**Background**

Moulding shops with small injection moulding machines still take many parts out by hand or let them drop. They need a three-axis Cartesian take-out robot that stands on the fixed platen, reaches into the open mould from above, takes the part, turns it and sets it down beside the machine.

**Goals**

- Strokes: 2000 mm across the machine, 500 mm in the mould's opening direction, 1000 mm vertical.
- Speeds, reached within those strokes: 4, 3 and 5 m/s.
- Payload: 5 kg including the gripper, its centre of mass up to 50 mm in front of the mounting face.
- The mounting face stands upright in the mould and faces down at set-down. Only these two positions are needed.
- One take-out every 15 s, around the clock.
- Set-down up to 1300 mm to one side of the mould's centre.
- Mounting face centre at least 650 mm below the platen's top edge when lowered. Raised, the wrist clears that edge by 150 mm.

**Constraints**

- 250 robots a year.
- Height above the platen at most 2.4 m, length across the machine at most 3.3 m, mass at most 300 kg.
- Platen top: eight M16 threads at ±105 mm in the opening direction and at ±70 and ±140 mm across (EUROMAP 18 grid). The mould face lies 130 mm from the pattern's middle.
- Gripper interface ISO 9409-1-50-4-M6. Machine link EUROMAP 67.
- Supply: 400 V three-phase, 3500 W; air at 6 bar.
- After a stop command the three axes stand still within 0.5 s. The arm keeps its height without power.
- Indoor use, with granulate dust.

---

**What the strokes and speeds ask**

I estimate the moving masses at 16 kg for the arm with its wrist, 25 kg for the carriage, 40 kg for the frame that carries it and 2 kg for the moving cable chains. With the payload, the vertical axis moves 21 kg, the strip axis 46 kg and the traverse 88 kg. Two cases size most parts: a full-speed lift with the strip axis out, and the arm at the far set-down point.

**Carrying a load 1.5 m beside the machine**

1. **One beam on one riser.** The set-down lies beside the machine, so the beam overhangs to one side. At the traverse's far end the frame's middle is 1550 mm from the foot's middle. The wrist is 53 mm nearer, at 1497 mm, which covers the 1300 mm set-down. A second leg on the floor would take away most of the sag, but it would stand in the set-down area.

2. **A closed steel box, 230 × 150 × 6.5 mm.** The moving parts, 86 kg without chains, weigh 844 N. At 1550 mm they bend the beam by FL³/3EI = 0.29 mm, with I about 17.5 million mm⁴. The same section in aluminium would sag about 0.9 mm. The strip axis also twists the beam, so an open section is out. A 10 mm wall would add about 50 kg and take the estimated 280 kg past 300 kg.

3. **A 400 mm riser.** With the flanges, foot and beam it puts the rail seats 609.5 mm above the platen. The wrist pivot hangs 378 mm below the seats and the flap reaches 58 mm lower, so 173 mm remains over the platen's edge. The riser is screwed to the beam with eight M12, so it can be shipped separately.

**Three axes, three drives**

4. **Traverse: rack and pinion.** A belt would have up to 2 m of free length under the heaviest mass; a rack is equally stiff everywhere. The module 2 pinion has 24 teeth, which leaves 2 mm between its tips and the rail. One with 25 teeth would touch. Through a 3:1 reducer, the 3.2 N m motor gives 3.2 × 3 × 0.95 / 0.024 = 380 N, and 1140 N peak. That is 13 m/s², so 4 m/s takes 0.31 s and 0.62 m. Four such ramps in 15 s have an r.m.s. force of 1140 × √(1.24/15) = 328 N, below the rating.

5. **Strip: a fixed belt with the motor on the carriage.** A circulating belt would take about 5 kg off the carriage, but it needs a second strand and a tail pulley at the tip. The 25 mm AT5 belt passes under two idlers and over a 32-tooth pulley. A 2.4 N m motor and 4:1 reducer give 358 N, 1074 N peak. The carriage reaches 3 m/s in 0.19 m.

6. **Vertical: a single-stage arm.** A telescopic arm would stand lower, but it needs a second guide and belt that the drive must lift. The single arm tops out 2094 mm above the platen, under the 2.4 m limit. A 4.8 N m motor, 3:1 reducer and 40-tooth pulley give 430 N, 1075 N peak, against 206 N of weight. Lifting, the arm gains 41 m/s² and reaches 5 m/s in 0.30 m.

7. **Reducers and guides.** The greatest output torque is 4.8 × 2.5 × 3 × 0.95 = 34 N m; the reducers are rated 50 N m. On a full lift with the strip axis out, the moment about the beam is about 1.1 kN m. Rails 180 mm apart turn this into 3.1 kN per block, or 3.5 kN with its share of the vertical load, against a 17.8 kN rating.

**An arm that passes through its own frame**

8. **Two side members with a 156 mm opening.** The arm runs between them. The near member carries both strip rails and the belt; the far one is the cable duct. Both are aluminium extrusions, because their screw bosses, rail lands and hollow rooms run the full length.

9. **Mast and tube.** The 80 × 36 mm mast carries the rail. The 70 × 40 mm tube behind it carries hoses down to the wrist. The arm's middle is 243 mm from the beam's middle, which puts the wrist past the mould face at 130 mm.

**Holding the part upright during a full-speed lift**

10. **An air cylinder, since only two positions are needed.** A servo would add a motor, a reducer and cables at the end of the arm. The lift loads the wrist with 5 kg × 51 m/s² × 0.081 m = 21 N m. A 32 mm cylinder pushes 482 N at 6 bar; on a plain 22 mm crank that is only 10.6 N m.

11. **So the links form a toggle.** With the flap upright they stand nearly across the rod, and the torque over the last degree is about 27 N m. The least in the swing is 9.6 N m, against about 4.3 N m of payload weight. The price is 1.3 kN of side thrust, taken by two bronze rollers in the cheeks instead of the piston rod. A shock absorber brakes the downward swing.

**Stopping and staying up**

12. **Drives brake first, then lose torque.** A stop starts the quick stop, and a relay cuts torque 0.5 s later. The slowest axis needs 0.31 s. The vertical motor's 8 N m brake holds the arm, which asks 206 × 0.0318 / 3 = 2.2 N m. A closed-centre valve shuts the air in the flip cylinder.

**Cables, hoses and cabinet**

13. **Three chains in series.** Ten lines enter the traverse chain, seven go on to the carriage, and a bus cable and one air hose reach the arm. Valves and their board ride on the arm, so single valve wires need not pass through the chains.

14. **Cabinet on the beam's end.** It saves floor space and keeps the total length at about 2.92 m. Its fan and vents have filters against dust.

**How each family is made at 250 a year**

- Beam and riser: sawn steel section with laser-cut plates welded on. The beam's rail seats are ground after welding and straightening.
- Frame members, mast, tube and wrist body: aluminium extrusions, sawn, then drilled and milled.
- Traverse plate and strip plate: laser-cut from 6061-T6 plate, then milled.
- Wrist flange, head, cheeks and flap, drive housing and belt clamps: milled aluminium.
- Idlers, link pin and pivot: turned; the last two are hardened and ground.
- Large covers: 3 mm ABS, thermoformed, which needs one raised tool each and suits this volume better than injection moulds.
- Cabinet, trays and brackets: laser-cut and folded sheet.
- Bought: motors, reducers, rails, rack, belts, pulleys, bearings, chains, cylinder, valves and control units.

**Order of assembly**

1. Screw the riser under the beam, then fit rails, rack and tray.
2. Run the frame onto the rails, then fit stop blocks and traverse drive.
3. Build the carriage on a bench and run it in from the frame's tip; close the tip with its tie.
4. Clamp the strip belt and tension it from the rear.
5. Lower the arm through its blocks; fit the lower anchor and the vertical belt.
6. Plug the finished wrist into the tube.
7. Lay the chains, fit the cabinet and close the covers.

For service, the hose couplings come out on one plate unscrewed from outside. A cartridge greases the rack through a felt pinion.

**Check against the brief**

- Strokes 2000, 500 and 1000 mm; 0 and 90° at the wrist: met.
- Speeds 4, 3 and 5 m/s: met on the estimated masses. The rotors' inertia, left out above, acts like 4 to 5 kg more on each axis; the vertical ramp then grows from 0.30 to 0.37 m, still under half the stroke.
- 5 kg at 50 mm: met upright, 27 N m against 21 N m. Face down, a full downward start asks 5 kg × 51 m/s² × 0.034 m = 8.7 N m, and the cylinder's pull holds only 415 N × 0.022 m = 9.1 N m; to be tested, with the ramp cut to 40 m/s² before release: that asks 5.1 N m and still gives 5 m/s in 0.31 m.
- 15 s cycle: met, full strokes take about 4.8 s: traverse 2 × 0.8, strip and vertical 4 × 0.3 each, flip 2 × 0.4. With the rotors' inertia the traverse, strip and vertical motors need about 340, 290 and 340 N r.m.s. against 380, 358 and 430 N; motor heating to be tested. Around the clock is 2.1 million take-outs a year: the life of blocks, belts and flip must still be worked out.
- Set-down at 1300 mm: met, 1497 mm.
- Reach 650 mm and clearance 150 mm: met, 734 and 173 mm.
- Height 2.4 m and length 3.3 m: met, 2.09 and 2.92 m.
- Mass 300 kg: the pieces add up to about 280 kg; to be weighed. The shock absorbers and clamp named below must fit in the other 20 kg.
- Platen pattern, gripper interface and EUROMAP 67: met, with eight 17.5 mm holes at ±105 by ±70 and ±140 mm, four M6 on a 50 mm circle and two inserts of 25 contacts.
- 400 V and 6 bar: met, the drives are 400 V units and the cylinder's forces above are for 6 bar. 3500 W: the motors' rated outputs, 3250 W, and the 240 W supply for 24 V leave nothing for losses, but the axes mostly move in turn; the average draw is to be tested. The vertical axis peaks at 1075 N × 5 m/s = 5.4 kW for fractions of a second; whether the supply allows that must be asked of the buyer.
- Stop in 0.5 s: 0.31 s calculated, 0.33 s with the rotor's inertia; to be tested. All three axes braking at once return up to 13 kW to a 6 kW resistor, so a larger one or a softer stop within 0.5 s must be worked out.
- Arm held without power: met, 8 N m against 2.2 N m.
- Dust: blocks have wipers, but rails and rack are open. Bellows would take up stroke; the rails need wiping instead. How often, and whether granulate harms the open rack, is to be tested before release.

Weak spots that must still change before release, because people will work beside and under the arm. Neither change is in the model yet: it still has the rubber buffers and no clamp on the vertical rail.

- The rubber buffers catch an overrun at set-up speed, not the roughly 700 J of a full-speed traverse. Shock absorbers must take their place on all three axes, sized with their stops for full speed under the motor's peak force; they may lengthen the beam, frame and arm.
- The brake acts through the vertical belt, so a broken belt drops the arm. A clamp on the carriage that springs shut on the vertical rail, once a stop has brought the arm to rest and without power, must hold the arm directly; its holding force is to be worked out, and it adds mass to the carriage.

Weak spots I accept:
- The arm's blocks are 126 mm apart and the lowered pivot is 1.47 m below them, so 0.01 mm of play becomes 0.12 mm at the wrist. Settling time is to be tested.
- The valve cover's screw heads pass the far member with 2.3 mm to spare.

design.py (build123d, millimetres) builds the pieces and their assembly, and ends with product, the parts list, where each made piece names the folder of its shop programs. Its other words: bodies: what moves as one, the first standing still; joins: how the copies of a body hold; joints: a tree, each at 0 in the pose drawn; stops: copies that meet at the end of a range; loops: pins that close a linkage; couples: gears, screws, belts and cables; cables: drawn only; order: each copy with the way it comes from, and how far; show: about six seconds of the product at work; stands: false if it is held, hung or bolted down; mounted: what a wall, door or bench holds; edge: stands at a table's edge; yearly: how many are made in a year; spec: the ratings, loads, sizes and flows of such a product; drives: what moves each axis; tools: tool points with their payload; tolerances: datums, sizes and fits that matter, by piece. Part 1 of 5:

FILE: design.py
"""Three-axis take-out robot for injection moulding machines, with a pneumatic flip at the wrist.

The traverse runs along y, the strip axis along x and the arm along z. Heights count from the beam's rail seats, under the
middle of the strip frame: the pieces of beam, frame, carriage, arm and cabinet share that origin, the wrist's have theirs
on its pivot, and pieces that are used in several places have their own.
"""

import functools
import math
from typing import NamedTuple

from build123d import *


TRAVERSE, STRIP, VERTICAL, FLIP = (-500, 1500), (0, 500), (-1000, 0), (0, 90)
OVERRUN = 1  # from the end of each stroke to its buffer

# ---- screws, dowels, buffers
PITCH = {3: 0.5, 4: 0.7, 5: 0.8, 6: 1, 8: 1.25, 12: 1.75}
CLEARANCE = {3: 3.4, 4: 4.5, 5: 5.5, 6: 6.6, 8: 9, 12: 13.5}
COUNTERBORE = {4: 8, 5: 9.5, 6: 11, 8: 14}
CAP_HEADS = {4: (7, 3), 5: (8.5, 4), 6: (10, 5), 8: (13, 6), 12: (18, 10)}  # head, key
BUTTON_HEADS = {3: (5.7, 2), 4: (7.6, 2.5), 5: (9.5, 3), 6: (10.5, 4)}
CAP, BUTTON = "ISO4762", "ISO7380"
DOWEL_D, DOWEL_L = 6, 16
BUFFER_D, BUFFER_L, BUFFER_STUD, BUFFER_HOLLOW = 20, 20, 12, (9, 3)
SENSOR_D, SENSOR_L, SENSOR_GAP, FINE_PITCH = 8, 50, 1.5, 1
GROMMET_R, GROMMET_T, WASHER_D, TOP_WASHER_T, TAB_WASHER_T = 7, 1.5, 12, 4, 1.5
CAM_L, CAM_W, CAM_H = 30, 12, 8
CLINCH_HOLE, CLINCH_SHANK, CLINCH_D, CLINCH_H = 5.4, 2.2, 7.9, 2  # self-clinching nuts M4
NUT_FLATS, NUT_H = 7, 3.2  # ISO 4032 M4


class Rail(NamedTuple):
    """A profile rail and its block, ISO 12090 narrow series."""

    size: int
    height: float
    waist: float
    hole: float
    head: float
    sink: float
    top: float
    gap: float
    block_w: float
    block_l: float
    steel_l: float
    along: float
    across: float
    thread: int
    deep: float


RAIL_20 = Rail(20, 17.5, 14.6, 6, 9.5, 8.5, 30, 4.6, 44, 77.5, 50.5, 36, 32, 5, 6)
RAIL_15 = Rail(15, 15, 11, 4.5, 7.5, 5.3, 28, 4.3, 34, 61.4, 39.4, 26, 26, 4, 5)
RAIL_PITCH, NIPPLE_D, NIPPLE_L, NIPPLE_DOWN = 60, 6, 7, 5

# ---- beam
BEAM_W, BEAM_H, BEAM_WALL, BEAM_R = 230, 150, 6.5, 12
BEAM_NEAR, BEAM_FAR = -870, 1800
BEAM_TOP = 0.5  # the painted top stands this much above the seats; the weldment is straightened to 0.3 before they are ground
BEAM_MID, BEAM_BOTTOM = BEAM_TOP - BEAM_H / 2, BEAM_TOP - BEAM_H
SEAT_PLAY, SEAT_RUN_OUT, SEAM_W, SEAM_DEPTH = 4, 15, 2, 0.3
BEAM_HOLES, BEAM_HOLE_D = [(-67, -832), (-29, -832), (0, -528)], 10
END_PLATE_T, END_PLATE_INSET, END_VENT_D = 8, 1, 40
FOOT_W, FOOT_L, FOOT_T, FOOT_Y = 224, 300, 20, 1050
FOOT_HOLES = [(x, y) for x in (-96, 96) for y in (-120, -40, 40, 120)]  # M12
RISER_W, RISER_L, RISER_WALL, RISER_R, RISER_H = 160, 200, 8, 16, 400  # the riser stands on the machine's fixed platen
PLATEN_W, PLATEN_L, PLATEN_GRID, PLATEN_HOLE_D = 250, 330, 35, 17.5  # for M16 screws on the grid of EUROMAP 18
PLATEN_HOLES = [(i * PLATEN_GRID, j * PLATEN_GRID) for i in (-3, 3) for j in (-4, -2, 2, 4)]
SEAT_HEIGHT = 3 * FOOT_T + RISER_H - BEAM_BOTTOM
X_RAIL_X, X_RAIL_Y, X_RAIL_L, X_RAIL_HOLES = 90, 518, 2480, 42
X_BLOCK_Y, BLOCK_DOWEL_PITCH = 160, 48
MODULE, PINION_TEETH, FELT_TEETH, RACK_TEETH, BACKLASH = 2, 24, 14, 352, 0.1
TOOTH_PITCH = MODULE * math.pi
RACK_LINE, RACK_BACK, RACK_H, RACK_L = -28, -8, 20, RACK_TEETH * TOOTH_PITCH
RACK_START, RACK_HOLE_X, RACK_HOLE_PITCH = -96 * TOOTH_PITCH, -16, 125
SEAT_EDGE = X_RAIL_X - RAIL_20.size / 2 - SEAT_PLAY
RAIL_SEATS = [(-BEAM_W / 2, -SEAT_EDGE), (SEAT_EDGE, BEAM_W / 2)]  # the rail beside the rack is set to a straightedge, and the rack and the other rail to it
RACK_SEAT, RACK_SEAT_Y = (RACK_LINE - MODULE - 1, RACK_BACK + 0.2), (RACK_START - SEAT_RUN_OUT, RACK_START + RACK_L + SEAT_RUN_OUT)
STOP_X, STOP_W, STOP_T, STOP_H, STOP_BUFFERS, STOP_BUFFER_Z = 20, 64, 20, 25, 40, 13.5
STRIKER_W, STRIKER_T, STRIKER_H, STRIKER_Y = 54, 20, 22, 157
TRAY_X, TRAY_NEAR, TRAY_FLOOR, TRAY_H, TRAY_T = (-287, -125), -757, -160, 65, 1.5
TRAY_LIP, TRAY_RAKE = 36, 45
TRAY_JOINT, TRAY_GAP = 550, 0.5  # two lengths meet on the middle bracket
TRAY_BRACKET_Y, TRAY_BRACKET_W, TRAY_BRACKET_T = range(-600, 1701, 575), 50, 5

# ---- covers, thermoformed
COVER_T = 3
BEAM_CAP_W, BEAM_CAP_H, BEAM_CAP_CORNER, BEAM_CAP_R = 238, 156, 13, 6
BEAM_CAP_DEPTH, BEAM_CAP_SKEW, BEAM_CAP_SCREW, BEAM_CAP_NOTCH = 35, 0.09, 104, 9
TIP_CAP_DEPTH, TIP_CAP_R, TIP_CAP_DRAFT, TIP_CAP_BEVEL = 46, 7, 1.2, 10
TAB_L, TAB_H, TAB_Z, TAB_SCREW, TAB_SCREW_PITCH = 85, 56, 121, 64, 38
COVER_R, COVER_TOP, COVER_REAR, COVER_SIDE, COVER_SEAM = 10, 195, -255, 228, 0.5
COVER_TOP_FALL, COVER_ROOF, COVER_REAR_SWEEP, COVER_TUMBLE = 0.012, 0.07, 0.15, 0.06
COVER_BOTTOM, COVER_STEP_Z, COVER_STEP_X, COVER_HEEL = 40, 132, -140, -122
COVER_NOSE_TOP, COVER_NOSE_TIP, COVER_EDGE, COVER_NOSE_W = (112, 180), 205, 210, 30
COVER_NOTCH, COVER_NOTCH_H, TRIM_R = (-12, 58), 8, 9
COVER_OPENING = [(-178, 0), (-178, 45, TRIM_R), (-38, 177, TRIM_R), (230, 177)]  # along the frame, out from its middle
COVER_SCREW, TOP_SCREW_GRIP, TAB_SCREW_GRIP = (25, 186), 7.1, 4.5

# ---- strip frame
FRAME_REAR, FRAME_TIP, FRAME_OUT, FRAME_IN, FRAME_BOTTOM, FRAME_TOP = -130, 880, 205, 78, 45, 175
FRAME_MID, PANEL = (FRAME_BOTTOM + FRAME_TOP) / 2, 196
MEMBER_FACE = [(192, FRAME_TOP), (FRAME_OUT, 168), (FRAME_OUT, 157), (PANEL, 151), (PANEL, 91), (203, 87), (203, 80), (200, 80), (200, 77), (FRAME_OUT, 75), (FRAME_OUT, FRAME_BOTTOM)]
MEMBER_ROOM = [(121, 69), (121, 48), (182, 48), (182, 69), (196, 69), (196, 84), (192, 88), (192, 154), (180, 154), (180, 172)]
MEMBER_WEB, MEMBER_WALL, MEMBER_PAD, MEMBER_LAND = 111, 3, 165, 20
MEMBER_ENDS = [(s * y, z) for s in (-1, 1) for y, z in ((112, 58), (188, 58), (112, 163), (188, 163))]
MEMBER_BOLTS = [(x, s * y) for s in (-1, 1) for x, y in ((-100, 112), (100, 112), (-52, 191), (52, 191))]
LOCK_HOLES = [((-70, -95), 10), ((157, -166), 12)]
CABLE_SLOT_X, CABLE_SLOT_L, CABLE_SLOT_W, CABLE_SLOT_DEPTH = 447, 36, 68, 25
Y_RAIL_Y, Y_RAIL_Z, Y_RAIL_X, Y_RAIL_L, Y_RAIL_HOLES = -103, (75, 145), 445, 840, 14
TRAVERSE_PLATE_X, TRAVERSE_PLATE_W, PLATE_T = (-128, 115), 400, 15
GEARBOX_PLATE_X, GEARBOX_PLATE_W, GEARBOX_PLATE_T, GEARBOX_SLIDE = (-128, 26), 116, 12, 3
PINION_X, PINION_HUB, PINION_FACE, PINION_LIFT = RACK_LINE - MODULE * PINION_TEETH / 2, 36, 16, 5
FELT_AT, LUBRICATOR_AT, X_SENSOR_AT = (RACK_LINE - MODULE * FELT_TEETH / 2, 11 * TOOTH_PITCH), (88, 45), (58, -20)
FELT_Z, FELT_BORE, LUBRICATOR_H = (7, 20), 10, 85
TIP_TIE_T, REAR_TIE_T, REAR_TIE_GAP, REAR_TIE_WINDOW = 10, 6, (-30, 76), (88, 160, 69, 100)
BRACKET_T, COVER_BRACKET_Y, COVER_BRACKET_Z, COVER_BRACKET_H = 3, 130, 151, 32
SHELF_Y, SHELF_END, SHELF_WING = (-98, -35), -250, (-185, 25)
STOUT_T, STOUT_R = 6, 9  # of the deck and of the brackets that a hand can lean on


class Drive(NamedTuple):
    """A servo motor on its planetary reducer."""

    square: int
    notch: int
    flange: int
    bolts: float
    bolt: int
    pilot: int
    shaft: int
    shaft_l: int
    rotor: int
    motor_l: int
    reducer_l: int
    out_pilot: int
    out_bolts: int
    collar: float
    end: float
    ratio: int
    torque: float
    overload: float  # as its servo drive is set
    sockets: tuple  # across, from the rear, swivel


X_DRIVE = Drive(112, 23, 12, 92, 8, 95, 19, 40, 56, 115, 100, 60, 60, 16.5, 45, 3, 3.2, 3, ((15, 22, 0), (-15, 22, 0)))
Y_DRIVE = Drive(90, 19, 10, 71, 6, 70, 14, 28, 44, 156, 58, 50, 50, 19, 43.5, 4, 2.4, 3, ((14, 105, 0), (-12, 68, 0)))
Z_DRIVE = X_DRIVE._replace(motor_l=177, torque=4.8, overload=2.5, sockets=((17, 125, 25), (-17, 70, 0)))
SHAFT_D, COLLAR_D, HUB_RECESS, END_WASHER_D, END_WASHER_T = 20, 25, 30, 28, 2.5
KEY_W, KEY_L, KEY_DEPTH, KEY_TOP = 6, 20, 3.5, 12.8  # DIN 6885
PILOT_H, ROTOR_ENDS, REDUCER_FLANGE, REDUCER_NOSE, HUB_SCREW_SEAT = 3, (40, 22), 18, 8, 5
SOCKET_H, SOCKET_L, PLUG_D, PLUG_L, PLUG_THREAD, PLUG_THREAD_L = 24, 22, 24, 50, 20, 8
EFFICIENCY = 0.95

# ---- belts: AT5, polyurethane with steel cords
BELT_PITCH, BELT_BACK, BELT_LAND, BELT_TOOTH, BELT_ROOT, BELT_TIP = 5, 0.9, 0.6, 1.2, 3.6, 2.5
Y_BELT_W, Y_PULLEY_TEETH, Z_BELT_W, Z_PULLEY_TEETH, PULLEY_RIM = 25, 32, 32, 40, 1.8
IDLER_D, IDLER_W, IDLER_STANDOFF, IDLER_SHOULDER, IDLER_SCREW_L, IDLER_THREAD_L, IDLER_BORE = 60, 34, 3.5, 22, 35, 13, 10  # 60 is the least for the back of an AT5 belt
COLLAR_FOOT_D, COLLAR_FOOT_T, IDLER_DRAW = 22, 2.5, 0.5  # the screw clamps rings, spacer and collar so far before its shoulder would seat
IDLER_BEARING, PIVOT_BEARING = (10, 15.1, 26, 8), (12, 15.8, 24, 6)  # 6000 and 6901: bore, inner ring, outside, width
SEAT_PRESS = 0.01  # of their outer rings, the middle of N7
IDLER_SPAN = IDLER_SCREW_L + IDLER_DRAW - IDLER_STANDOFF
BELT_OFFSET = IDLER_STANDOFF + IDLER_SPAN / 2  # from the wall that carries the idlers
CLAMP_L, CLAMP_W, CLAMP_T, CLAMP_TEETH, CLAMP_GROOVE, CLAMP_GROOVE_DEPTH = 32, 56, 6, 6, 3.8, 1.4
CLAMP_PLAY, BELT_GRIP = 0.5, 1.3  # the lips leave the belt squeezed by 0.2
CLAMP_SLIDE, HEEL_L, HEEL_W, DRAW_M, DRAW_L, DRAW_IN = 7, 12, 12, 4, 120, 8  # a rod draws the rear clamp along by a tooth and the belt's stretch
CLAMP_HOLES = [(x, y) for x in (-7.5, 7.5) for y in (-22.5, 22.5)]
Y_CLAMP_X = (-7, 813)

# ---- carriage
PLATE_BACK = Y_RAIL_Y + RAIL_15.top
PLATE_FRONT = PLATE_BACK + PLATE_T
PLATE_X, PLATE_LOW, PLATE_HIGH = (26, 359), -10, 408
Y_BLOCK_X = (60, 325)
Y_AXIS, Z_AXIS = (98, 235), (243, 292)
HOUSING_W, HOUSING_Z, HOUSING_BACK, HOUSING_WALL, HOUSING_SKIRT, HOUSING_ROOM = 144, (184, 282), -138, 14, 246, 64
HOUSING_FIX_Z = 265  # the level of its dowels, between its screws
STRIP_PLATE = [(PLATE_X[0], 50), (135, 50), (205, PLATE_LOW), (290, PLATE_LOW), (PLATE_X[1], 50), (PLATE_X[1], 168), (303, 168), (303, 350), (245, 350), (245, PLATE_HIGH), (202, PLATE_HIGH), (202, 350), (184, 350), (184, HOUSING_Z[1]), (PLATE_X[0], HOUSING_Z[1])]
PLATE_WINDOW, Y_SENSOR_X = (172, 110, 56, 80), 115
STRIP_STOP_L, STRIP_STOP_H, STRIP_STOP_FACE = 30, 30, -58
Z_RAIL_X, Z_RAIL_Z, Z_RAIL_L, Z_RAIL_HOLES, Z_BLOCK_Z = 258, 610, 1260, 21, (30, 156)
SPACER_X, SPACER_TOP, SPACER_T, SPACER_RIDGE, SPACER_WINDOW = (208, 280), 195, 27, 3, (48, 64)  # both blocks lie against the ridge
LIFT_STOP_X, LIFT_STOP_W, LIFT_STOP_H, LIFT_STOP_T = 222, 38, 20, 32
DECK_X, DECK_Z, DECK_END, DECK_LEG = (24, 186), 248, 84, 200
POST_AT, POST_SECTION, POST_TOP = (37, 67.5), (20, 25), 480
HANGER_X, GUIDE_W, GUIDE_FOOT = (27, 87), 40, 42
TROUGH_W, TROUGH_DEPTH, TROUGH_T, TROUGH_TOP, TROUGH_SCREW_Z = 45, 20, 3, 1050, (275, 325)  # it backs the standing run of the arm's chain
DECK_HOLE, DECK_HOLE_D, SPLITTER_H, SPLITTER_PORTS = (Y_SENSOR_X, -15), 16, 26, (-16, 0, 16)
HORN, CHAIN_PLAY = 0.33, 0.3  # of the cable chains: where a side plate ends, in heights from its neighbour's hinge
CHAIN_SPARE, SEPARATOR_T = 4, 1.5  # a link can bend so many degrees more than it does in its loop

# ---- arm
ARM_X = Z_AXIS[0]
MAST_FACE = PLATE_FRONT + SPACER_T + RAIL_20.top
MAST_W, MAST_T, MAST_Z, MAST_WALL, MAST_PAD, MAST_LIP, MAST_LAND = 80, 36, (-66, 1472), 3, 9, 3, 0.5
TUBE_W, TUBE_T, TUBE_Z, TUBE_WALL, TUBE_PAD = 70, 40, (-103, 1190), 2.5, 6
TUBE_ROOM = (TUBE_W - 2 * TUBE_WALL, TUBE_T - TUBE_WALL - TUBE_PAD, (TUBE_PAD - TUBE_WALL) / 2)  # width, depth, off the middle
TUBE_FRONT = MAST_FACE + MAST_T
ARM_Y = TUBE_FRONT + TUBE_T / 2
TUBE_SCREW_X, TUBE_SCREW_Z = ARM_X - 23, (0, 250, 560, 850, 1140)
ANCHOR_H, ANCHOR_BLOCK, ANCHOR_END, ANCHOR_FOOT, ANCHOR_REACH, ANCHOR_SLIDE, ANCHOR_BUFFER = 35, 230, 266, 14, 66, 7, (219, -42)
ANCHOR_SCREW_X, ANCHOR_DOWEL_X, ANCHOR_DOWEL_PITCH, TENSION_X, TENSION_DEPTH = 238, 258, 22, 207, 16
MAST_SEAT, MAST_CAP_T, MAST_CAP_REACH = (ANCHOR_BLOCK - 1, Z_RAIL_X + 12), 6, 52
VALVE_Y, VALVE_Z, VALVE_DEPTH, VALVE_T, VALVE_LIP = (-50, 72), (725, TUBE_Z[1]), 84, 2.5, 24
ARM_COVER_T, ARM_COVER_BEVEL = 1.5, 16
HOSE_HOLES, HOSE_Y, HOSE_HOLE_D, HOSE_EXIT_Z = (755, 790, 1085), 51, 20, -48  # for the tool hoses, the flip, and the supply
COUPLING_SPOTS, TOOL_SOCKET_AT = [(-18, -45), (-6, -20), (6, -45), (18, -20)], (0, 6)  # from the arm's middle, and up
COUPLING_M, COUPLING_THREAD, ELBOW_OUT, ELBOW_L = 10, 5.5, 9, 18
COUPLING_PLATE, COUPLING_PLATE_T, COUPLING_Z, COUPLING_WINDOW, COUPLING_SCREWS = (64, 102), 12, -21, (50, 74), (44, 88)
TERMINAL_Z, TERMINAL_SIZE, VALVES, VALVE_BOARD_AT = 905, (100, 150, 55), 7, (-5, 1095)
BOARD_SIZES, BOARD_T, BOARD_R, BOARD_INSET, BOARD_HOLE_D, STANDOFF_L, STANDOFF_D = ((110, 80), (140, 100)), 1.6, 2, 5, 3.2, 10, 4.2
BOARD_PORTS = (  # the connectors of the valve board and of the interface board
    {"bus": (32, 0), "valves": (-44, 13), "piston 1": (-44, -14), "piston 2": (-44, -26), "switches": (2, -34), "tool": (24, -34)},
    {"supply": (-60, 18), "brake": (-60, -14), "controller": (6, 40), "enables": (-14, -38), "signals": (38, -38)},
)

# ---- wrist, about its pivot
CRANK, LINK_L, LINK_W, LINK_T, LINK_BORE, LINK_PLAY = 22, 23.5, 15, 3, 8.1, 0.2  # with the flap up, the links stand nearly across the rod: a toggle
WRIST_AT = (ARM_X + CRANK, ARM_Y, -378)
BODY_X, BODY_W, BODY_T, BODY_ROOM, BODY_Z = ARM_X - WRIST_AT[0], 60, 74, 49, (98, 240)
FLANGE_W, FLANGE_T, SPIGOT_H, SENSOR_EXIT_Z = 74, 13, 30, 218
BODY_WINDOW, BODY_WINDOW_Z, SENSOR_GROOVE_X = (26, 64), 140, 7  # the piston sensors are set through it
FLANGE_TOP = TUBE_Z[0] - WRIST_AT[2]
HEAD_X, HEAD_T, HEAD_SLAB, HEAD_BOTTOM, HEAD_GAP, HEAD_BORE, HEAD_FIX_Z = (-69, 0), 10, 14, 68, (-33, -11), 20, 78
CHEEK_T, CHEEK_R, CHEEK_SHOULDER, CHEEK_FRONT, CHEEK_KNEE, CHEEK_FOOT, CHEEK_SOLE = 15, 17, 19, (5, 40), 12, -26, (-34, -14)
FLUTE_X, FLUTE_Z, FLUTE_W, FLUTE_DEPTH = (-60, -47, -34, -21, -8), (22, 64), 6, 1.5
CHEEK_IN = BODY_T / 2 - CHEEK_T
FLAP_T, FLAP_FACE, FLAP_BACK, FLAP_TOP, FLAP_HUB, FLAP_TAB, FLAP_FOOT = 14, 19, 4, 81, 12, 9, -58
TOOL_D, TOOL_T, TOOL_Z, TOOL_CIRCLE, TOOL_RECESS, TOOL_RECESS_DEPTH = 63, 12, 34, 50, 31.5, 7  # ISO 9409-1-50-4-M6
TOOL_SCREW_PITCH, TOOL_DOWEL_PITCH = 45, 20
PAD_D, PAD_STUD, PAD_Z = 12, 8, 75
PIN_D, PIN_PRESS, PIN_L, CLIP_BORE, CLIP_D, CLIP_T = 8, 0.02, 27, 7, 14, 0.9  # DIN 6799 clips
GUIDE_PIN_L, ROLLER_D, ROLLER_L, TRACK_PLAY, TRACK_DEPTH, TRACK_SPARE = 60, 14, 21.4, 0.2, 10, 1.5  # the rollers keep the links' side thrust off the piston rod
EYE_D, EYE_L, EYE_PIN, EYE_BEVEL, EYE_STUD, EYE_NECK, EYE_RELIEF = 18, 74, 66, 4, 12, 6.2, 2.5
CYLINDER_E, CYLINDER_L, CYLINDER_BOLTS, CYLINDER_ROD, CYLINDER_PORT, PORT_D = 47, 84, 32.5, 12, 8.2, 9.73  # ISO 21287, G1/8 ports
CYLINDER_BORE, CYLINDER_STROKE, CYLINDER_CAP, CYLINDER_NOSE, PISTON_SENSOR_L, AIR_BAR = 32, 40, 16, 7, 20, 6
ABSORBER_X, ABSORBER_M, ABSORBER_IN, STOP_COLLAR_D, STOP_COLLAR_L, ABSORBER_NUT = -48, 12, 13, 17, 20, (18, 6)
SPACER_D, SHAFT_PLAY, HUB_PRESS, JOURNAL_PRESS, END_PLAY = 15, 0.02, 0.03, 0.01, 0.15
CRANK_PIN = (0, -CRANK)
ROD_PATH = [math.sqrt(LINK_L**2 - (BODY_X + CRANK * math.sin(a)) ** 2) - CRANK * math.cos(a) for a in map(math.radians, range(FLIP[1] + 1))]  # at each degree
ROD_LEVELS = ROD_PATH[0], ROD_PATH[-1]  # with the flap up, and down
ROD_PIN, ROD_STROKE = (BODY_X, ROD_LEVELS[0]), ROD_LEVELS[1] - ROD_LEVELS[0]

# ---- cabinet
CABINET_X, CABINET_Z, CABINET_DEPTH, CHASSIS_T, HOOD_T, CHASSIS_R, CHASSIS_LIP = (-210, 115), (-170, 300), 200, 3, 1.5, 8, 26
CABINET_IN, CABINET_FLOOR = BEAM_FAR + CHASSIS_T, CABINET_Z[0] + CHASSIS_T
ENTRY_AT, ENTRY_SIZE, GUARD_L, GUARD_T, EAR_L, EAR_T = (-161, -124), (68, 40), 34, 2, 12, 3.5
MODULES = {  # width, height, depth, places across and up
    "Servo drive": (50, 160, 140, [(-172, 185), (-114, 185), (-56, 185)]),
    "Controller": (45, 160, 120, [(2, 185)]),
    "Power supply": (60, 160, 120, [(66, 185)]),
    "Braking resistor": (50, 90, 140, [(-119, 30)]),
    "Mains filter": (45, 90, 50, [(-60, 30)]),
    "Safety relay": (45, 90, 100, [(-13, 30)]),
    "Contactor": (45, 90, 85, [(34, 30)]),
    "Circuit breaker": (36, 90, 70, [(82, 30)]),
}
INTERFACE_BOARD_AT, REGULATOR_AT, REGULATOR_AXIS = (0, -88), (-173, 40), 24
RAILED = ("Mains filter", "Safety relay", "Contactor", "Circuit breaker")
HAT_AT, HAT_L, HAT_W, HAT_H, HAT_BASE, HAT_T, HAT_CLIP = (9, 30), 190, 35, 7.5, 27, 1, 5  # EN 60715 top-hat rail
EARTH_AT, HOOD_EARTH_AT, LUG_T, LUG_L = [(-95, 1860), (60, 1860)], (1885, -100), 1, 20
FAN_AT, FAN_SIZE, FAN_T, FAN_HOLES, FAN_SLOTS = (55, 1945), 80, 25, 71.5, (44, 62, 72, 74, 72, 62, 44)
VENTS, VENT_Z, VENT_L, VENT_W, VENT_PITCH, PANEL_NECK = 22, 230, 60, 5, 9, 12
EUROMAP_AT, EUROMAP_SIZE, EUROMAP_HOLES, EUROMAP_FLANGE = (-118, 1962), (74, 48), (92, 42), (102, 56)  # bulkhead housing, size 32 A
SEAL_T, SEAL_H, SEAL_GAP, SEAL_START, HOOD_PLAY, FILTER_T, FILTER_RIM = 3, 10, 2, BEAM_FAR + 15, 0.5, 8, 4
PANEL_PARTS = {"Isolator": ((-24, 1955), 22), "Pendant socket": ((-24, 1900), 20), "Mains gland": ((-75, 1905), 20)}

# ---- the cables and the hose of the traverse chain: diameter, sheath, the unit that each comes from
GREEN, DARK, TUBING = "#4c9a2a rubber", "black rubber", "#23262b plastic"
HARNESS = {
    "traverse power": (9, GREEN, ("Servo drive", -1, 0, -12)),
    "traverse encoder": (7, GREEN, ("Servo drive", -1, 0, 12)),
    "traverse sensor": (4, DARK, ("Controller", -1, 0, -14)),
    "carriage sensors": (5, DARK, ("Controller", -1, 0, -4)),
    "strip power": (9, GREEN, ("Servo drive", -1, 1, -12)),
    "strip encoder": (7, GREEN, ("Servo drive", -1, 1, 12)),
    "bus": (7, DARK, ("Controller", -1, 0, 8)),
    "air": (8, TUBING, None),
    "vertical power": (9, GREEN, ("Servo drive", -1, 2, -12)),
    "vertical encoder": (7, GREEN, ("Servo drive", -1, 2, 12)),
}


# ---------------------------------------------------------------- places and screws
WAYS = {"+x": (1, 0, 0), "-x": (-1, 0, 0), "+y": (0, 1, 0), "-y": (0, -1, 0), "+z": (0, 0, 1), "-z": (0, 0, -1)}
LOW, HIGH = (Align.CENTER, Align.CENTER, Align.MIN), (Align.CENTER, Align.CENTER, Align.MAX)
SIDES = (-1, 1)
SIDE = Plane.XZ  # sketches in x and z; its normal is -y


def facing(way, level, points):
    """Places on the face at that level, each looking that way. A point gives the two other coordinates, in the order x, y, z."""
    k = "xyz".index(way[1])
    return [Location(Plane((*p[:k], level, *p[k:]), x_dir=(0, 1, 0) if k == 0 else (1, 0, 0), z_dir=WAYS[way])) for p in points]


def place(origin, along, up):
    return Location(Plane(origin, x_dir=WAYS[along], z_dir=WAYS[up]))


def row(count, pitch, middle=0):
    return [middle + pitch * (k - (count - 1) / 2) for k in range(count)]


def grid(a, b, middle=(0, 0)):
    return [(middle[0] + i * a / 2, middle[1] + j * b / 2) for i in SIDES for j in SIDES]


class Screws(NamedTuple):
    """Equal screws: they clamp a stack so thick, their heads sunk into it by sink."""

    kind: str
    m: int
    length: int
    thick: float
    faces: list
    sink: float = 0

    def on(self, places):
        return self._replace(faces=[p * f for p in places for f in self.faces])

    @property
    def seats(self):
        return [f * Pos(0, 0, -self.sink) for f in self.faces]


BASE, FOOT, WRIST = Pos(0, 0, SEAT_HEIGHT), Pos(0, FOOT_Y, BEAM_BOTTOM), Pos(*WRIST_AT)
X_RAILS = [place((s * X_RAIL_X, X_RAIL_Y, 0), "+y", "+z") for s in SIDES]
X_BLOCKS = [place((x, y, 0), "+y", "+z") for x, y in grid(2 * X_RAIL_X, 2 * X_BLOCK_Y)]
Y_RAILS = [place((Y_RAIL_X, Y_RAIL_Y, z), "+x", "+y") for z in Y_RAIL_Z]
Y_BLOCKS = [place((x, Y_RAIL_Y, z), "+x", "+y") for x in Y_BLOCK_X for z in Y_RAIL_Z]
Z_RAIL = place((Z_RAIL_X, MAST_FACE, Z_RAIL_Z), "+z", "-y")
Z_BLOCKS = [place((Z_RAIL_X, MAST_FACE, z), "+z", "-y") for z in Z_BLOCK_Z]
RACK = Pos(0, RACK_START + RACK_L / 2, 0)
STOP_REACH = STRIKER_Y + STRIKER_T / 2 + OVERRUN + BUFFER_L + STOP_T / 2
STOPS = [Pos(STOP_X, TRAVERSE[0] - STOP_REACH, BEAM_TOP), Pos(STOP_X, TRAVERSE[1] + STOP_REACH, BEAM_TOP) * Rot(0, 0, 180)]
STRIKERS = [Pos(STOP_X, s * STRIKER_Y, RAIL_20.top) for s in SIDES]
END_PLATES = [place((0, BEAM_NEAR, BEAM_MID), "+x", "-y"), place((0, BEAM_FAR, BEAM_MID), "-x", "+y")]
TRAY_BRACKETS = [Pos(-BEAM_W / 2, y, TRAY_FLOOR - TRAY_T) for y in TRAY_BRACKET_Y]
CAMS = [place((X_SENSOR_AT[0], FOOT_Y, BEAM_TOP), "+y", "+z"), place((Y_SENSOR_X + 60, Y_RAIL_Y - 1, FRAME_MID), "+x", "+y"), place((LIFT_STOP_X, MAST_FACE + MAST_LAND, 510), "+z", "-y")]
TIP = place((FRAME_TIP, 0, FRAME_MID), "+y", "+x")
TIE_BACK = FRAME_REAR - REAR_TIE_T
COVER_BRACKETS = [Pos(TIE_BACK, 0, COVER_BRACKET_Z) * Rot(turn, 0, 0) for turn in (180, 0)]

X_OUT = place((PINION_X, 0, FRAME_BOTTOM + GEARBOX_PLATE_T), "-y", "-z")
Y_OUT = place((Y_AXIS[0], HOUSING_BACK, Y_AXIS[1]), "-x", "+y")
Z_OUT = place((Z_AXIS[0], PLATE_BACK, Z_AXIS[1]), "-x", "+y")
DRIVES = {"Traverse": (X_DRIVE, X_OUT), "Strip": (Y_DRIVE, Y_OUT), "Vertical": (Z_DRIVE, Z_OUT)}
MOTORS = {axis: out * Pos(0, 0, -drive.reducer_l) for axis, (drive, out) in DRIVES.items()}
PINION_L = FRAME_BOTTOM + GEARBOX_PLATE_T - X_DRIVE.collar - PINION_LIFT


def pitch_radius(teeth):
    return teeth * BELT_PITCH / (2 * math.pi)


def sockets(drive):
    """The mouths of a motor's two angled sockets, each looking along its plug."""
    return [Pos(x, drive.square / 2 + SOCKET_H, back - drive.motor_l) * Rot(0, swivel, 0) * Pos(0, 0, SOCKET_L) for x, back, swivel in drive.sockets]


PLUGS = [MOTORS[axis] * s for axis, (drive, _) in DRIVES.items() for s in sockets(drive)]
IDLER_PITCH_R = IDLER_D / 2 + BELT_BACK
Y_BELT_Y, Y_BELT_Z = HOUSING_BACK + HOUSING_WALL + BELT_OFFSET, FRAME_TOP + CLAMP_T + BELT_LAND
Z_BELT_Y, ANCHOR_FACE = PLATE_FRONT + BELT_OFFSET, 201
Z_BELT_X = ANCHOR_FACE - BELT_BACK
Y_BELT, Z_BELT = place((Y_AXIS[0], Y_BELT_Y, Y_BELT_Z), "+x", "-y"), place((Z_BELT_X, Z_BELT_Y, Z_AXIS[1]), "+z", "+y")
Y_IDLERS = facing("+y", HOUSING_BACK + HOUSING_WALL, [(Y_AXIS[0] + s * (pitch_radius(Y_PULLEY_TEETH) + IDLER_PITCH_R), Y_BELT_Z + IDLER_PITCH_R) for s in SIDES])
Z_IDLERS = facing("+y", PLATE_FRONT, [(Z_BELT_X + IDLER_PITCH_R, Z_AXIS[1] + s * (pitch_radius(Z_PULLEY_TEETH) + IDLER_PITCH_R)) for s in SIDES])
IDLERS = Y_IDLERS + Z_IDLERS
IDLER_BEARINGS = [at * Pos(0, 0, z) for at in IDLERS for z in (IDLER_STANDOFF, IDLER_STANDOFF + IDLER_SPAN - IDLER_BEARING[3])]
ANCHOR_CLEAR = OVERRUN + BUFFER_L + ANCHOR_H / 2
ANCHOR_Z = (PLATE_LOW - ANCHOR_CLEAR, PLATE_HIGH - VERTICAL[0] + ANCHOR_CLEAR)
ANCHORS = [Pos(0, 0, z) for z in ANCHOR_Z]
Y_CLAMPS = [Pos(x, Y_BELT_Y, FRAME_TOP + CLAMP_T) for x in Y_CLAMP_X]
HEEL = facing("-x", -CLAMP_L / 2 - HEEL_L, [(0, -CLAMP_T / 2)])
DRAW_NUTS = [facing("-x", TIE_BACK - k * NUT_H, [(Y_BELT_Y, FRAME_TOP + CLAMP_T / 2)])[0] for k in range(2)]
Z_CLAMP = place((ANCHOR_FACE - BELT_GRIP, Z_BELT_Y, 0), "+z", "+x")
PLATE_MID = PLATE_BACK + PLATE_T / 2
STOP_STUDS = facing("+y", STOP_T / 2, [(s * STOP_BUFFERS / 2, STOP_BUFFER_Z) for s in SIDES])
PLATE_STUDS = facing("-x", PLATE_X[0], [(PLATE_MID, FRAME_MID)]) + facing("+x", PLATE_X[1], [(PLATE_MID, FRAME_MID)])
BUFFERS = [at * s for at in STOPS for s in STOP_STUDS] + PLATE_STUDS + facing("+z", ANCHOR_Z[0] + ANCHOR_H / 2, [ANCHOR_BUFFER]) + facing("-z", ANCHOR_Z[1] - ANCHOR_H / 2, [ANCHOR_BUFFER])
LIFT_STOP_Z = PLATE_HIGH - LIFT_STOP_H / 2
SENSORS = [  # at the sensing face, looking back along the barrel
    *facing("+z", BEAM_TOP + CAM_H + SENSOR_GAP, [X_SENSOR_AT]),
    *facing("+y", Y_RAIL_Y - 1 + CAM_H + SENSOR_GAP, [(Y_SENSOR_X, FRAME_MID)]),
    *facing("-y", MAST_FACE + MAST_LAND - CAM_H - SENSOR_GAP, [(LIFT_STOP_X, LIFT_STOP_Z)]),
]
FRAME_DOWELS = facing("+z", FRAME_BOTTOM, [(x, -112) for x in (-70, 70)])
HOUSING_DOWELS = facing("+y", PLATE_BACK, [(Y_AXIS[0] + s * 44, HOUSING_FIX_Z) for s in SIDES])
SPACER_DOWELS = facing("+y", PLATE_FRONT, [(222, z) for z in Z_BLOCK_Z])
CHEEK_DOWELS = [at for way, s in (("-y", -1), ("+y", 1)) for at in facing(way, s * CHEEK_IN, [(HEAD_GAP[0] - DOWEL_D, HEAD_FIX_Z)])]
TOOL, TOOL_HOLES = place((FLAP_FACE, 0, TOOL_Z), "+y", "+x"), grid(TOOL_CIRCLE / math.sqrt(2), TOOL_CIRCLE / math.sqrt(2))
TOOL_DOWELS = facing("+x", FLAP_FACE - 3.5, [(0, z) for z in row(2, TOOL_DOWEL_PITCH, TOOL_Z)])
ANCHOR_DOWELS = facing("+y", MAST_FACE, [(ANCHOR_DOWEL_X, z) for z in row(2, ANCHOR_DOWEL_PITCH)])
MAST_DOWELS = [ANCHORS[0] * at for at in ANCHOR_DOWELS]
# two dowels are the datum of each traverse block; the second rail is tightened last, as the frame is run along it
BLOCK_DOWELS = facing("-z", RAIL_20.top, [(x, y) for x in row(2, 2 * X_RAIL_X - RAIL_20.block_w - DOWEL_D) for s in SIDES for y in row(2, BLOCK_DOWEL_PITCH, s * X_BLOCK_Y)])
DOWELS = FRAME_DOWELS + HOUSING_DOWELS + SPACER_DOWELS + [WRIST * at for at in CHEEK_DOWELS + TOOL_DOWELS] + MAST_DOWELS + BLOCK_DOWELS
PIVOT = place((0, 0, 0), "+x", "+y")
PINS = [Pos(x, 0, z) * PIVOT for x, z in (CRANK_PIN, ROD_PIN)]
LINK = Location(Plane((CRANK_PIN[0], 0, CRANK_PIN[1]), x_dir=(ROD_PIN[0] - CRANK_PIN[0], 0, ROD_PIN[1] - CRANK_PIN[1]), z_dir=WAYS["-y"]))
LINK_IN = FLAP_T / 2 + LINK_PLAY
CLIP_Z = ROLLER_IN = LINK_IN + LINK_T + LINK_PLAY
CYLINDER = Pos(BODY_X, 0, BODY_Z[0])
PORTS = facing("-x", -CYLINDER_E / 2, [(0, CYLINDER_PORT), (0, CYLINDER_L - CYLINDER_PORT)])
RESTRICTORS = [CYLINDER * at * Rot(0, 0, swivel) for at, swivel in zip(PORTS, (35, 0))]
RESTRICTOR_MOUTH = place((0, -20, 16), "+x", "-y")
PISTON_SENSORS = [CYLINDER * Pos(s * SENSOR_GROOVE_X, CYLINDER_E / 2 - 2.5, z) for s, z in ((-1, 14), (1, 50))]
ROD_END = Pos(BODY_X, 0, ROD_PIN[1] + EYE_PIN)
STOP_PAD = facing("+x", HEAD_X[1], [(0, PAD_Z)])
ABSORBER = facing("-z", HEAD_BOTTOM, [(ABSORBER_X, 0)])
ABSORBER_REACH = HEAD_BOTTOM - FLAP_TAB
STOP_COLLAR = ABSORBER[0] * Pos(0, 0, ABSORBER_REACH - STOP_COLLAR_L)
ABSORBER_NUTS = [ABSORBER[0], STOP_COLLAR * Pos(0, 0, -ABSORBER_NUT[1])]
VALVE_BACK = ARM_X + MAST_W / 2
VALVE_MID = sum(VALVE_Y) / 2
TUBE_BACK = TUBE_FRONT + TUBE_T
*COUPLINGS, TOOL_SOCKET = facing("+y", TUBE_BACK + COUPLING_PLATE_T, [(ARM_X + x, z) for x, z in (*COUPLING_SPOTS, TOOL_SOCKET_AT)])
ELBOWS = facing("-y", TUBE_BACK, [(ARM_X + x, z) for x, z in COUPLING_SPOTS])
ELBOW_MOUTH = place((0, ELBOW_L, ELBOW_OUT), "+x", "+y")
COUPLING_SEAT = place((ARM_X, TUBE_BACK, COUPLING_Z), "+x", "+y")
HOSE_GROMMETS = facing("+x", VALVE_BACK + VALVE_T, [(HOSE_Y, z) for z in HOSE_HOLES])
HOSE_GROMMET_L = VALVE_T + (MAST_W - TUBE_W) / 2 + TUBE_WALL
HOSE_EXIT = facing("-x", ARM_X - TUBE_W / 2, [(HOSE_Y, HOSE_EXIT_Z)])
BOARD_HOLES = [grid(length - 2 * BOARD_INSET, width - 2 * BOARD_INSET) for length, width in BOARD_SIZES]
BOARDS = [place((VALVE_BACK + STANDOFF_L, *VALVE_BOARD_AT), "+z", "+x"), place((INTERFACE_BOARD_AT[0], BEAM_FAR + STANDOFF_L, INTERFACE_BOARD_AT[1]), "-x", "+y")]
STANDOFFS = [[at * Pos(x, y, -STANDOFF_L) for x, y in holes] for at, holes in zip(BOARDS, BOARD_HOLES)]
TERMINAL = place((VALVE_BACK + VALVE_T, VALVE_MID, TERMINAL_Z), "+y", "+x")
SPLITTER = Pos(80, -5, DECK_Z)
MODULE_PLACES = {name: [place((x, CABINET_IN, z), "-x", "+y") for x, z in spots] for name, (*_, spots) in MODULES.items()}
HAT_RAIL = place((HAT_AT[0], CABINET_IN, HAT_AT[1]), "-x", "+y")
REGULATOR = place((REGULATOR_AT[0], BEAM_FAR, REGULATOR_AT[1]), "+x", "-y")
CABINET_BACK = BEAM_FAR + CABINET_DEPTH + HOOD_T
ENTRY = place((ENTRY_AT[0], CABINET_IN, ENTRY_AT[1]), "+x", "+y")
ENTRY_SLOTS = dict(zip(HARNESS, [(ENTRY_AT[0] + x, ENTRY_AT[1] + z) for x in row(5, -12) for z in row(2, 16)]))
VENT_FILTER, FAN_FILTER = place((sum(CABINET_X) / 2, CABINET_BACK - HOOD_T, VENT_Z), "+x", "-y"), facing("-z", CABINET_Z[0], [FAN_AT])[0]
GUARDS = [Pos(x, CABINET_BACK, z) * Rot(0, turn, 0) for x, z, turn in ((CABINET_X[1], CABINET_Z[1], 0), (CABINET_X[1], CABINET_Z[0], 90), (CABINET_X[0], CABINET_Z[0], 180), (CABINET_X[0], CABINET_Z[1], 270))]


class Chain(NamedTuple):
    """A cable chain. From its fixed end it runs along x of its place, then turns toward z over so many hinges."""

    pitch: float
    height: float
    width: float
    side: float
    hinges: int
    straight: int
    links: int
    gain: int  # 1 if the straight run grows as the axis moves forward
    at: Location
    cheek: float
    foot: float
    holes: tuple
    m: int
    separators: tuple = ()
    locked: bool = False  # its moving end bracket holds the last link in line

    @property
    def span(self):
        return self.pitch / math.tan(math.pi / 2 / self.hinges)

    @property
    def stop(self):
        return 180 / self.hinges + CHAIN_SPARE

    def bends(self, travel=0):
        first = self.straight + self.gain * travel / (2 * self.pitch)
        return [180 / self.hinges * max(0, min(1, k + 1 - first, first + self.hinges - k)) for k in range(self.links)]

    def places(self):
        """Each link, and last the moving end."""
        out, at = [], self.at
        for bend in self.bends():
            out.append(at := at * Rot(0, -bend, 0))
            at = at * Pos(self.pitch, 0, 0)
        return out + [at]

    def feet(self, moving, thick):
        """Screw places under an end bracket, on the far face of a support so thick."""
        return [(self.places()[-1] if moving else self.at) * at for at in facing("-z", -self.height / 2 - thick, [(x if moving else -x, 0) for x in self.holes])]


X_CHAIN = Chain(67, 64, 120, 10, 5, 12, 21, -1, place((-215, 404, TRAY_FLOOR + 32), "-y", "+z"), 70, 8, (50, 75), 6, (28, 10.6, -9.6))
Y_CHAIN = Chain(46, 35, 74, 7, 6, 6, 12, -1, place((246, 123, FRAME_TOP + 17.5), "-x", "+z"), 45, 6, (32, 52), 5)
Z_CHAIN = Chain(33, 28, 36, 5.5, 5, 25, 30, 1, Location(), 24, 6, (42, 58), 4, locked=True)
Z_CHAIN = Z_CHAIN._replace(at=place((ARM_X + TUBE_W / 2 - TUBE_WALL - Z_CHAIN.height / 2 - Z_CHAIN.span, ARM_Y + 2, 423), "+z", "+x"))
CHAINS = {"Traverse": X_CHAIN, "Strip": Y_CHAIN, "Vertical": Z_CHAIN}
SHELF_Z, HANGER_Z = (c.at.position.Z + c.span + c.height / 2 for c in (X_CHAIN, Y_CHAIN))
GUIDE_FACE, GUIDE_Y = Z_CHAIN.at.position.X - Z_CHAIN.height / 2 - TROUGH_T, Z_CHAIN.at.position.Y
POST_FACE = POST_AT[1] + POST_SECTION[1] / 2
CABLE_SLOT = Pos(CABLE_SLOT_X, Y_CHAIN.at.position.Y, FRAME_TOP)
PANEL_PLACES = {name: facing("-z", CABINET_Z[0], [at])[0] for name, (at, _) in PANEL_PARTS.items()}
LOCK_NUTS = [*facing("+z", FRAME_BOTTOM, [X_SENSOR_AT]), *facing("+y", PLATE_FRONT, [(Y_SENSOR_X, FRAME_MID)]), *facing("+y", PLATE_FRONT + LIFT_STOP_T, [(LIFT_STOP_X, LIFT_STOP_Z)])]


def rear_wall(out, depth=0):
    """On the rear cover's back, that far out from the frame's middle and that deep under its skin: a point, and the way it looks."""
    normal = Vector(-1, math.copysign(COVER_REAR_SWEEP, out), 0).normalized()
    return Vector(COVER_REAR + COVER_REAR_SWEEP * abs(out), out, COVER_BRACKET_Z) - normal * depth, normal


def rail_screws(rail, holes):
    return Screws(CAP, rail.thread, 16, rail.height, facing("+z", rail.height, [(x, 0) for x in row(holes, RAIL_PITCH)]), rail.sink)


def block_screws(rail, length, thick):
    return Screws(CAP, rail.thread, length, thick, facing("+z", rail.top + thick, grid(rail.along, rail.across)), thick + rail.deep - 0.5 - length)


def reducer_screws(drive, thick):
    return Screws(CAP, 6, 16, thick, facing("+z", thick, grid(drive.out_bolts, drive.out_bolts)), thick - 5.5)


def motor_screws(drive):
    return Screws(CAP, drive.bolt, 25 if drive.bolt == 8 else 20, drive.flange, facing("-z", -drive.flange, grid(drive.bolts, drive.bolts)))


def hub_screw(drive):
    """Across the slit of a reducer's input hub, on the side of the motor's sockets."""
    return Screws(CAP, 5, 16, HUB_SCREW_SEAT, facing("+y", HUB_SCREW_SEAT, [(drive.shaft / 2 + 3.5, 11 - drive.reducer_l)]))


def ear_screws(height):
    return Screws(CAP, 4, 10, EAR_T, facing("+z", EAR_T, [(0, s * (height + EAR_L) / 2) for s in SIDES]))


RACK_SCREWS = Screws(CAP, 6, 20, RACK_H, facing("+z", RACK_H, [(RACK_HOLE_X, y) for y in row(18, RACK_HOLE_PITCH)]), 6.5)
RISER_SCREWS = Screws(CAP, 12, 35, FOOT_T, facing("-z", -2 * FOOT_T, FOOT_HOLES))
STOP_SCREWS = Screws(CAP, 6, 25, STOP_H, facing("+z", STOP_H, [(x, 0) for x in row(2, 15)]), 7.5)
STRIKER_SCREWS = Screws(CAP, 6, 20, PLATE_T, facing("+z", PLATE_T, [(x, 0) for x in row(2, 32)]), 6.5)
CAM_SCREWS = Screws(CAP, 4, 10, CAM_H, facing("+z", CAM_H, [(x, 0) for x in row(2, 16)]), 4.5)
TRAY_BRACKET_SCREWS = Screws(CAP, 6, 12, TRAY_BRACKET_T, facing("-x", -TRAY_BRACKET_T, [(y, 85) for y in row(2, 28)]))
TRAY_SCREWS = Screws(BUTTON, 5, 8, TRAY_T, facing("+z", TRAY_T, [(-27, y) for y in row(2, 28)]))
BEAM_CAP_SCREWS = Screws(BUTTON, 5, 12, COVER_T, facing("+z", COVER_T, [(s * BEAM_CAP_SCREW, 0) for s in SIDES]))
CABINET_SCREWS = Screws(CAP, 8, 12, CHASSIS_T, facing("+z", CHASSIS_T, grid(160, 100)))
TAB_SCREWS = Screws(BUTTON, 4, 10, TAB_SCREW_GRIP, [at for way, s in (("-x", -1), ("+x", 1)) for at in facing(way, s * (PANEL + TAB_SCREW_GRIP), [(y, -TAB_SCREW) for y in row(2, TAB_SCREW_PITCH, TAB_Z - FRAME_MID)])])
COVER_BRACKET_SCREWS = Screws(CAP, 5, 12, STOUT_T, facing("-x", -STOUT_T, [(COVER_BRACKET_Y + 24, z) for z in row(2, 16)]))
REAR_COVER_SCREWS = Screws(BUTTON, 5, 10, COVER_T, [Location(Plane(point, z_dir=normal)) for point, normal in (rear_wall(s * (COVER_BRACKET_Y - 30)) for s in SIDES)])
TOP_COVER_SCREWS = Screws(BUTTON, 5, 16, TOP_SCREW_GRIP, facing("+z", FRAME_TOP + TOP_SCREW_GRIP, [(COVER_SCREW[0], s * COVER_SCREW[1]) for s in SIDES]))
Y_CLAMP_SCREWS = Screws(BUTTON, 5, 20, 2 * CLAMP_T + BELT_GRIP, facing("+z", BELT_GRIP + CLAMP_T, CLAMP_HOLES))
Z_CLAMP_SCREWS = Screws(CAP, 5, 16, CLAMP_T + BELT_GRIP, facing("-z", -CLAMP_T, CLAMP_HOLES)).on([Z_CLAMP])
ANCHOR_SCREWS = Screws(CAP, 6, 25, ANCHOR_FOOT, facing("-y", MAST_FACE - ANCHOR_FOOT, [(ANCHOR_SCREW_X, z) for z in row(2, 16)]))
BODY_PORTS = grid(44, 61, (BODY_X, 0))
FLANGE_SCREWS = Screws(CAP, 5, 25, FLANGE_TOP - BODY_Z[1], facing("+z", FLANGE_TOP, BODY_PORTS), 20)
HEAD_SCREWS = Screws(CAP, 5, 16, HEAD_T, facing("-z", BODY_Z[0] - HEAD_T, BODY_PORTS), 5.5)
CYLINDER_SCREWS = Screws(CAP, 5, 90, CYLINDER_L, facing("+z", BODY_Z[0] + CYLINDER_L, grid(CYLINDER_BOLTS, CYLINDER_BOLTS, (BODY_X, 0))))
CHEEK_SCREWS = Screws(CAP, 5, 20, CHEEK_T, [at for way, s in (("-y", -1), ("+y", 1)) for at in facing(way, s * BODY_T / 2, [(x, HEAD_FIX_Z) for x in (HEAD_X[0] + 7, HEAD_GAP[1] / 2)])], 5.5)
TOOL_SCREWS = Screws(CAP, 5, 16, TOOL_T, facing("+x", FLAP_FACE + TOOL_T, [(0, z) for z in row(2, TOOL_SCREW_PITCH, TOOL_Z)]), 5.5)
SPIGOT_SCREWS = Screws(BUTTON, 6, 12, TUBE_WALL, facing("+y", TUBE_T / 2, [(x, FLANGE_TOP + 14) for x in row(2, 40, BODY_X)]))
FRONT_SPIGOT_SCREW = Screws(BUTTON, 6, 16, TUBE_PAD + 0.2, facing("-y", -TUBE_T / 2, [(BODY_X + 10, FLANGE_TOP + 14)]))
TERMINAL_SCREWS = Screws(CAP, 4, 12, 7, facing("+z", 7, grid(TERMINAL_SIZE[0] - 14, TERMINAL_SIZE[1] - 14)))
SPLITTER_SCREWS = Screws(CAP, 4, 12, 6, facing("+z", 6, [(0, y) for y in row(2, 62)]))
REGULATOR_SCREWS = Screws(CAP, 4, 10, EAR_T, facing("+z", EAR_T, [(24 * s, 15 * s) for s in SIDES]))

SCREWS = {
    "Traverse rail screw": rail_screws(RAIL_20, X_RAIL_HOLES).on(X_RAILS),
    "Rack screw": RACK_SCREWS.on([RACK]),
    "Riser screw": RISER_SCREWS.on([FOOT]),
    "Stop screw": STOP_SCREWS.on(STOPS),
    "Traverse cam screw": CAM_SCREWS.on(CAMS[:1]),
    "Tray bracket screw": TRAY_BRACKET_SCREWS.on(TRAY_BRACKETS),
    "Tray screw": TRAY_SCREWS.on(TRAY_BRACKETS),
    "Tray chain screw": Screws(BUTTON, 6, 8, TRAY_T, X_CHAIN.feet(False, TRAY_T)),
    "Beam cap screw": BEAM_CAP_SCREWS.on(END_PLATES[:1]),
    "Cabinet screw": CABINET_SCREWS.on(END_PLATES[1:]),
    "Module screw": ear_screws(0)._replace(faces=[f for name, spec in MODULES.items() if name not in RAILED for f in ear_screws(spec[1]).on(MODULE_PLACES[name]).faces]),
    "Hat rail screw": Screws(BUTTON, 4, 6, HAT_T, facing("+z", HAT_T, [(x, 0) for x in row(2, HAT_L - 40)])).on([HAT_RAIL]),
    "Regulator screw": REGULATOR_SCREWS.on([REGULATOR]),
    "Fan screw": Screws(CAP, 4, 30, FAN_T, facing("+z", CABINET_FLOOR + FAN_T, grid(FAN_HOLES, FAN_HOLES, FAN_AT))),
    "Socket screw": Screws(CAP, 4, 10, 5, facing("-z", CABINET_Z[0] - 5, grid(*EUROMAP_HOLES, EUROMAP_AT))),
    "Earth screw": Screws(CAP, 4, 6, LUG_T, facing("+z", CABINET_FLOOR + LUG_T, EARTH_AT)),

    "Hood earth screw": Screws(BUTTON, 4, 6, HOOD_T + LUG_T, facing("+x", CABINET_X[1], [HOOD_EARTH_AT])),
    "Interface board screw": Screws(BUTTON, 3, 6, BOARD_T, facing("+z", BOARD_T, BOARD_HOLES[1])).on(BOARDS[1:]),
    "Hood screw": Screws(BUTTON, 4, 8, HOOD_T, [at for way, x in zip(("-x", "+x"), CABINET_X) for at in facing(way, x, [(BEAM_FAR + 17, z) for z in (-60, 230)])]),
    "Traverse block screw": block_screws(RAIL_20, 12, PLATE_T).on(X_BLOCKS),
    "Striker screw": STRIKER_SCREWS.on(STRIKERS),
    "Member screw": Screws(CAP, 8, 20, PLATE_T, facing("-z", RAIL_20.top, MEMBER_BOLTS), 8.5),
    "Gearbox plate screw": Screws(CAP, 6, 25, GEARBOX_PLATE_T, facing("+z", FRAME_BOTTOM + GEARBOX_PLATE_T, grid(134, 80, (PINION_X + 1, 0)))),
    "Traverse reducer screw": reducer_screws(X_DRIVE, GEARBOX_PLATE_T).on([X_OUT]),
    "Strip reducer screw": reducer_screws(Y_DRIVE, HOUSING_WALL).on([Y_OUT]),
    "Vertical reducer screw": reducer_screws(Z_DRIVE, PLATE_T).on([Z_OUT]),
    **{f"{axis} motor screw": motor_screws(drive).on([MOTORS[axis]]) for axis, (drive, _) in DRIVES.items()},
    **{f"{axis} hub screw": hub_screw(drive).on([out]) for axis, (drive, out) in DRIVES.items()},
    **{f"{axis} shaft screw": Screws(BUTTON, 6, 16, END_WASHER_T, facing("+z", drive.end + 0.2 + END_WASHER_T, [(0, 0)])).on([out]) for axis, (drive, out) in DRIVES.items()},
    "Strip rail screw": rail_screws(RAIL_15, Y_RAIL_HOLES).on(Y_RAILS),
    "Strip cam screw": CAM_SCREWS.on(CAMS[1:2]),
    "Strip stop screw": Screws(CAP, 6, 35, STRIP_STOP_FACE - Y_RAIL_Y + 1, facing("+y", STRIP_STOP_FACE, [(x, FRAME_MID) for x in row(2, 14, PLATE_X[0] - BUFFER_L - OVERRUN - STRIP_STOP_L / 2)]), 18),
    "Tip tie screw": Screws(CAP, 6, 20, TIP_TIE_T, facing("+x", FRAME_TIP + TIP_TIE_T, MEMBER_ENDS)),
    "Rear tie screw": Screws(CAP, 6, 16, REAR_TIE_T, facing("-x", TIE_BACK, MEMBER_ENDS)),
    "Shelf screw": Screws(CAP, 6, 10, BRACKET_T, facing("-x", TIE_BACK - BRACKET_T, grid(36, 22, (sum(SHELF_Y) / 2, 142)))),
    "Shelf chain screw": Screws(BUTTON, 6, 10, BRACKET_T, X_CHAIN.feet(True, BRACKET_T)),
    "Member chain screw": Screws(BUTTON, 5, 12, Y_CHAIN.foot, [at * Rot(180, 0, 0) for at in Y_CHAIN.feet(False, -Y_CHAIN.foot)]),
    "Cover bracket screw": COVER_BRACKET_SCREWS.on(COVER_BRACKETS),
    "Rear cover screw": REAR_COVER_SCREWS,
    "Top cover screw": TOP_COVER_SCREWS,
    "Tab screw": TAB_SCREWS.on([TIP]),
    "Blanking screw": Screws(BUTTON, 5, 8, 0, facing("+z", FRAME_TOP, [(FRAME_TIP - 12, y) for y in (-91, -126.5)])),
    "Strip clamp screw": Y_CLAMP_SCREWS.on(Y_CLAMPS),
    "Strip block screw": block_screws(RAIL_15, 12, PLATE_T).on(Y_BLOCKS),
    "Vertical block screw": block_screws(RAIL_20, 40, PLATE_T + SPACER_T).on(Z_BLOCKS),
    "Housing screw": Screws(CAP, 6, 20, PLATE_T, facing("+y", PLATE_FRONT, grid(120, 16, (Y_AXIS[0], HOUSING_FIX_Z))), 6.5),
    "Lift stop screw": Screws(CAP, 5, 40, LIFT_STOP_T, facing("+y", PLATE_FRONT + LIFT_STOP_T, [(x, LIFT_STOP_Z) for x in row(2, 24, LIFT_STOP_X)]), 5.5),
    "Deck screw": Screws(CAP, 6, 16, STOUT_T, facing("+y", PLATE_FRONT + STOUT_T, [(x, DECK_LEG + 15) for x in row(3, 62, sum(DECK_X) / 2)])),
    "Post screw": Screws(CAP, 5, 16, STOUT_T, facing("-z", DECK_Z - STOUT_T, [(POST_AT[0], y) for y in row(2, 13, POST_AT[1])])),
    "Hanger screw": Screws(CAP, 5, 12, BRACKET_T, facing("+y", POST_FACE + BRACKET_T, [(POST_AT[0], HANGER_Z + z) for z in (20, 38)])),
    "Hanger chain screw": Screws(BUTTON, 5, 8, BRACKET_T, Y_CHAIN.feet(True, BRACKET_T)),
    "Guide screw": Screws(CAP, 5, 12, STOUT_T, facing("+z", DECK_Z + STOUT_T, [(GUIDE_FACE - 27, y) for y in row(2, 20, GUIDE_Y)])),
    "Trough screw": Screws(BUTTON, 5, 8, TROUGH_T, facing("+x", GUIDE_FACE + TROUGH_T, [(GUIDE_Y, z) for z in TROUGH_SCREW_Z])),
    "Guide chain screw": Screws(BUTTON, 4, 16, STOUT_T + TROUGH_T, Z_CHAIN.feet(False, STOUT_T + TROUGH_T)),
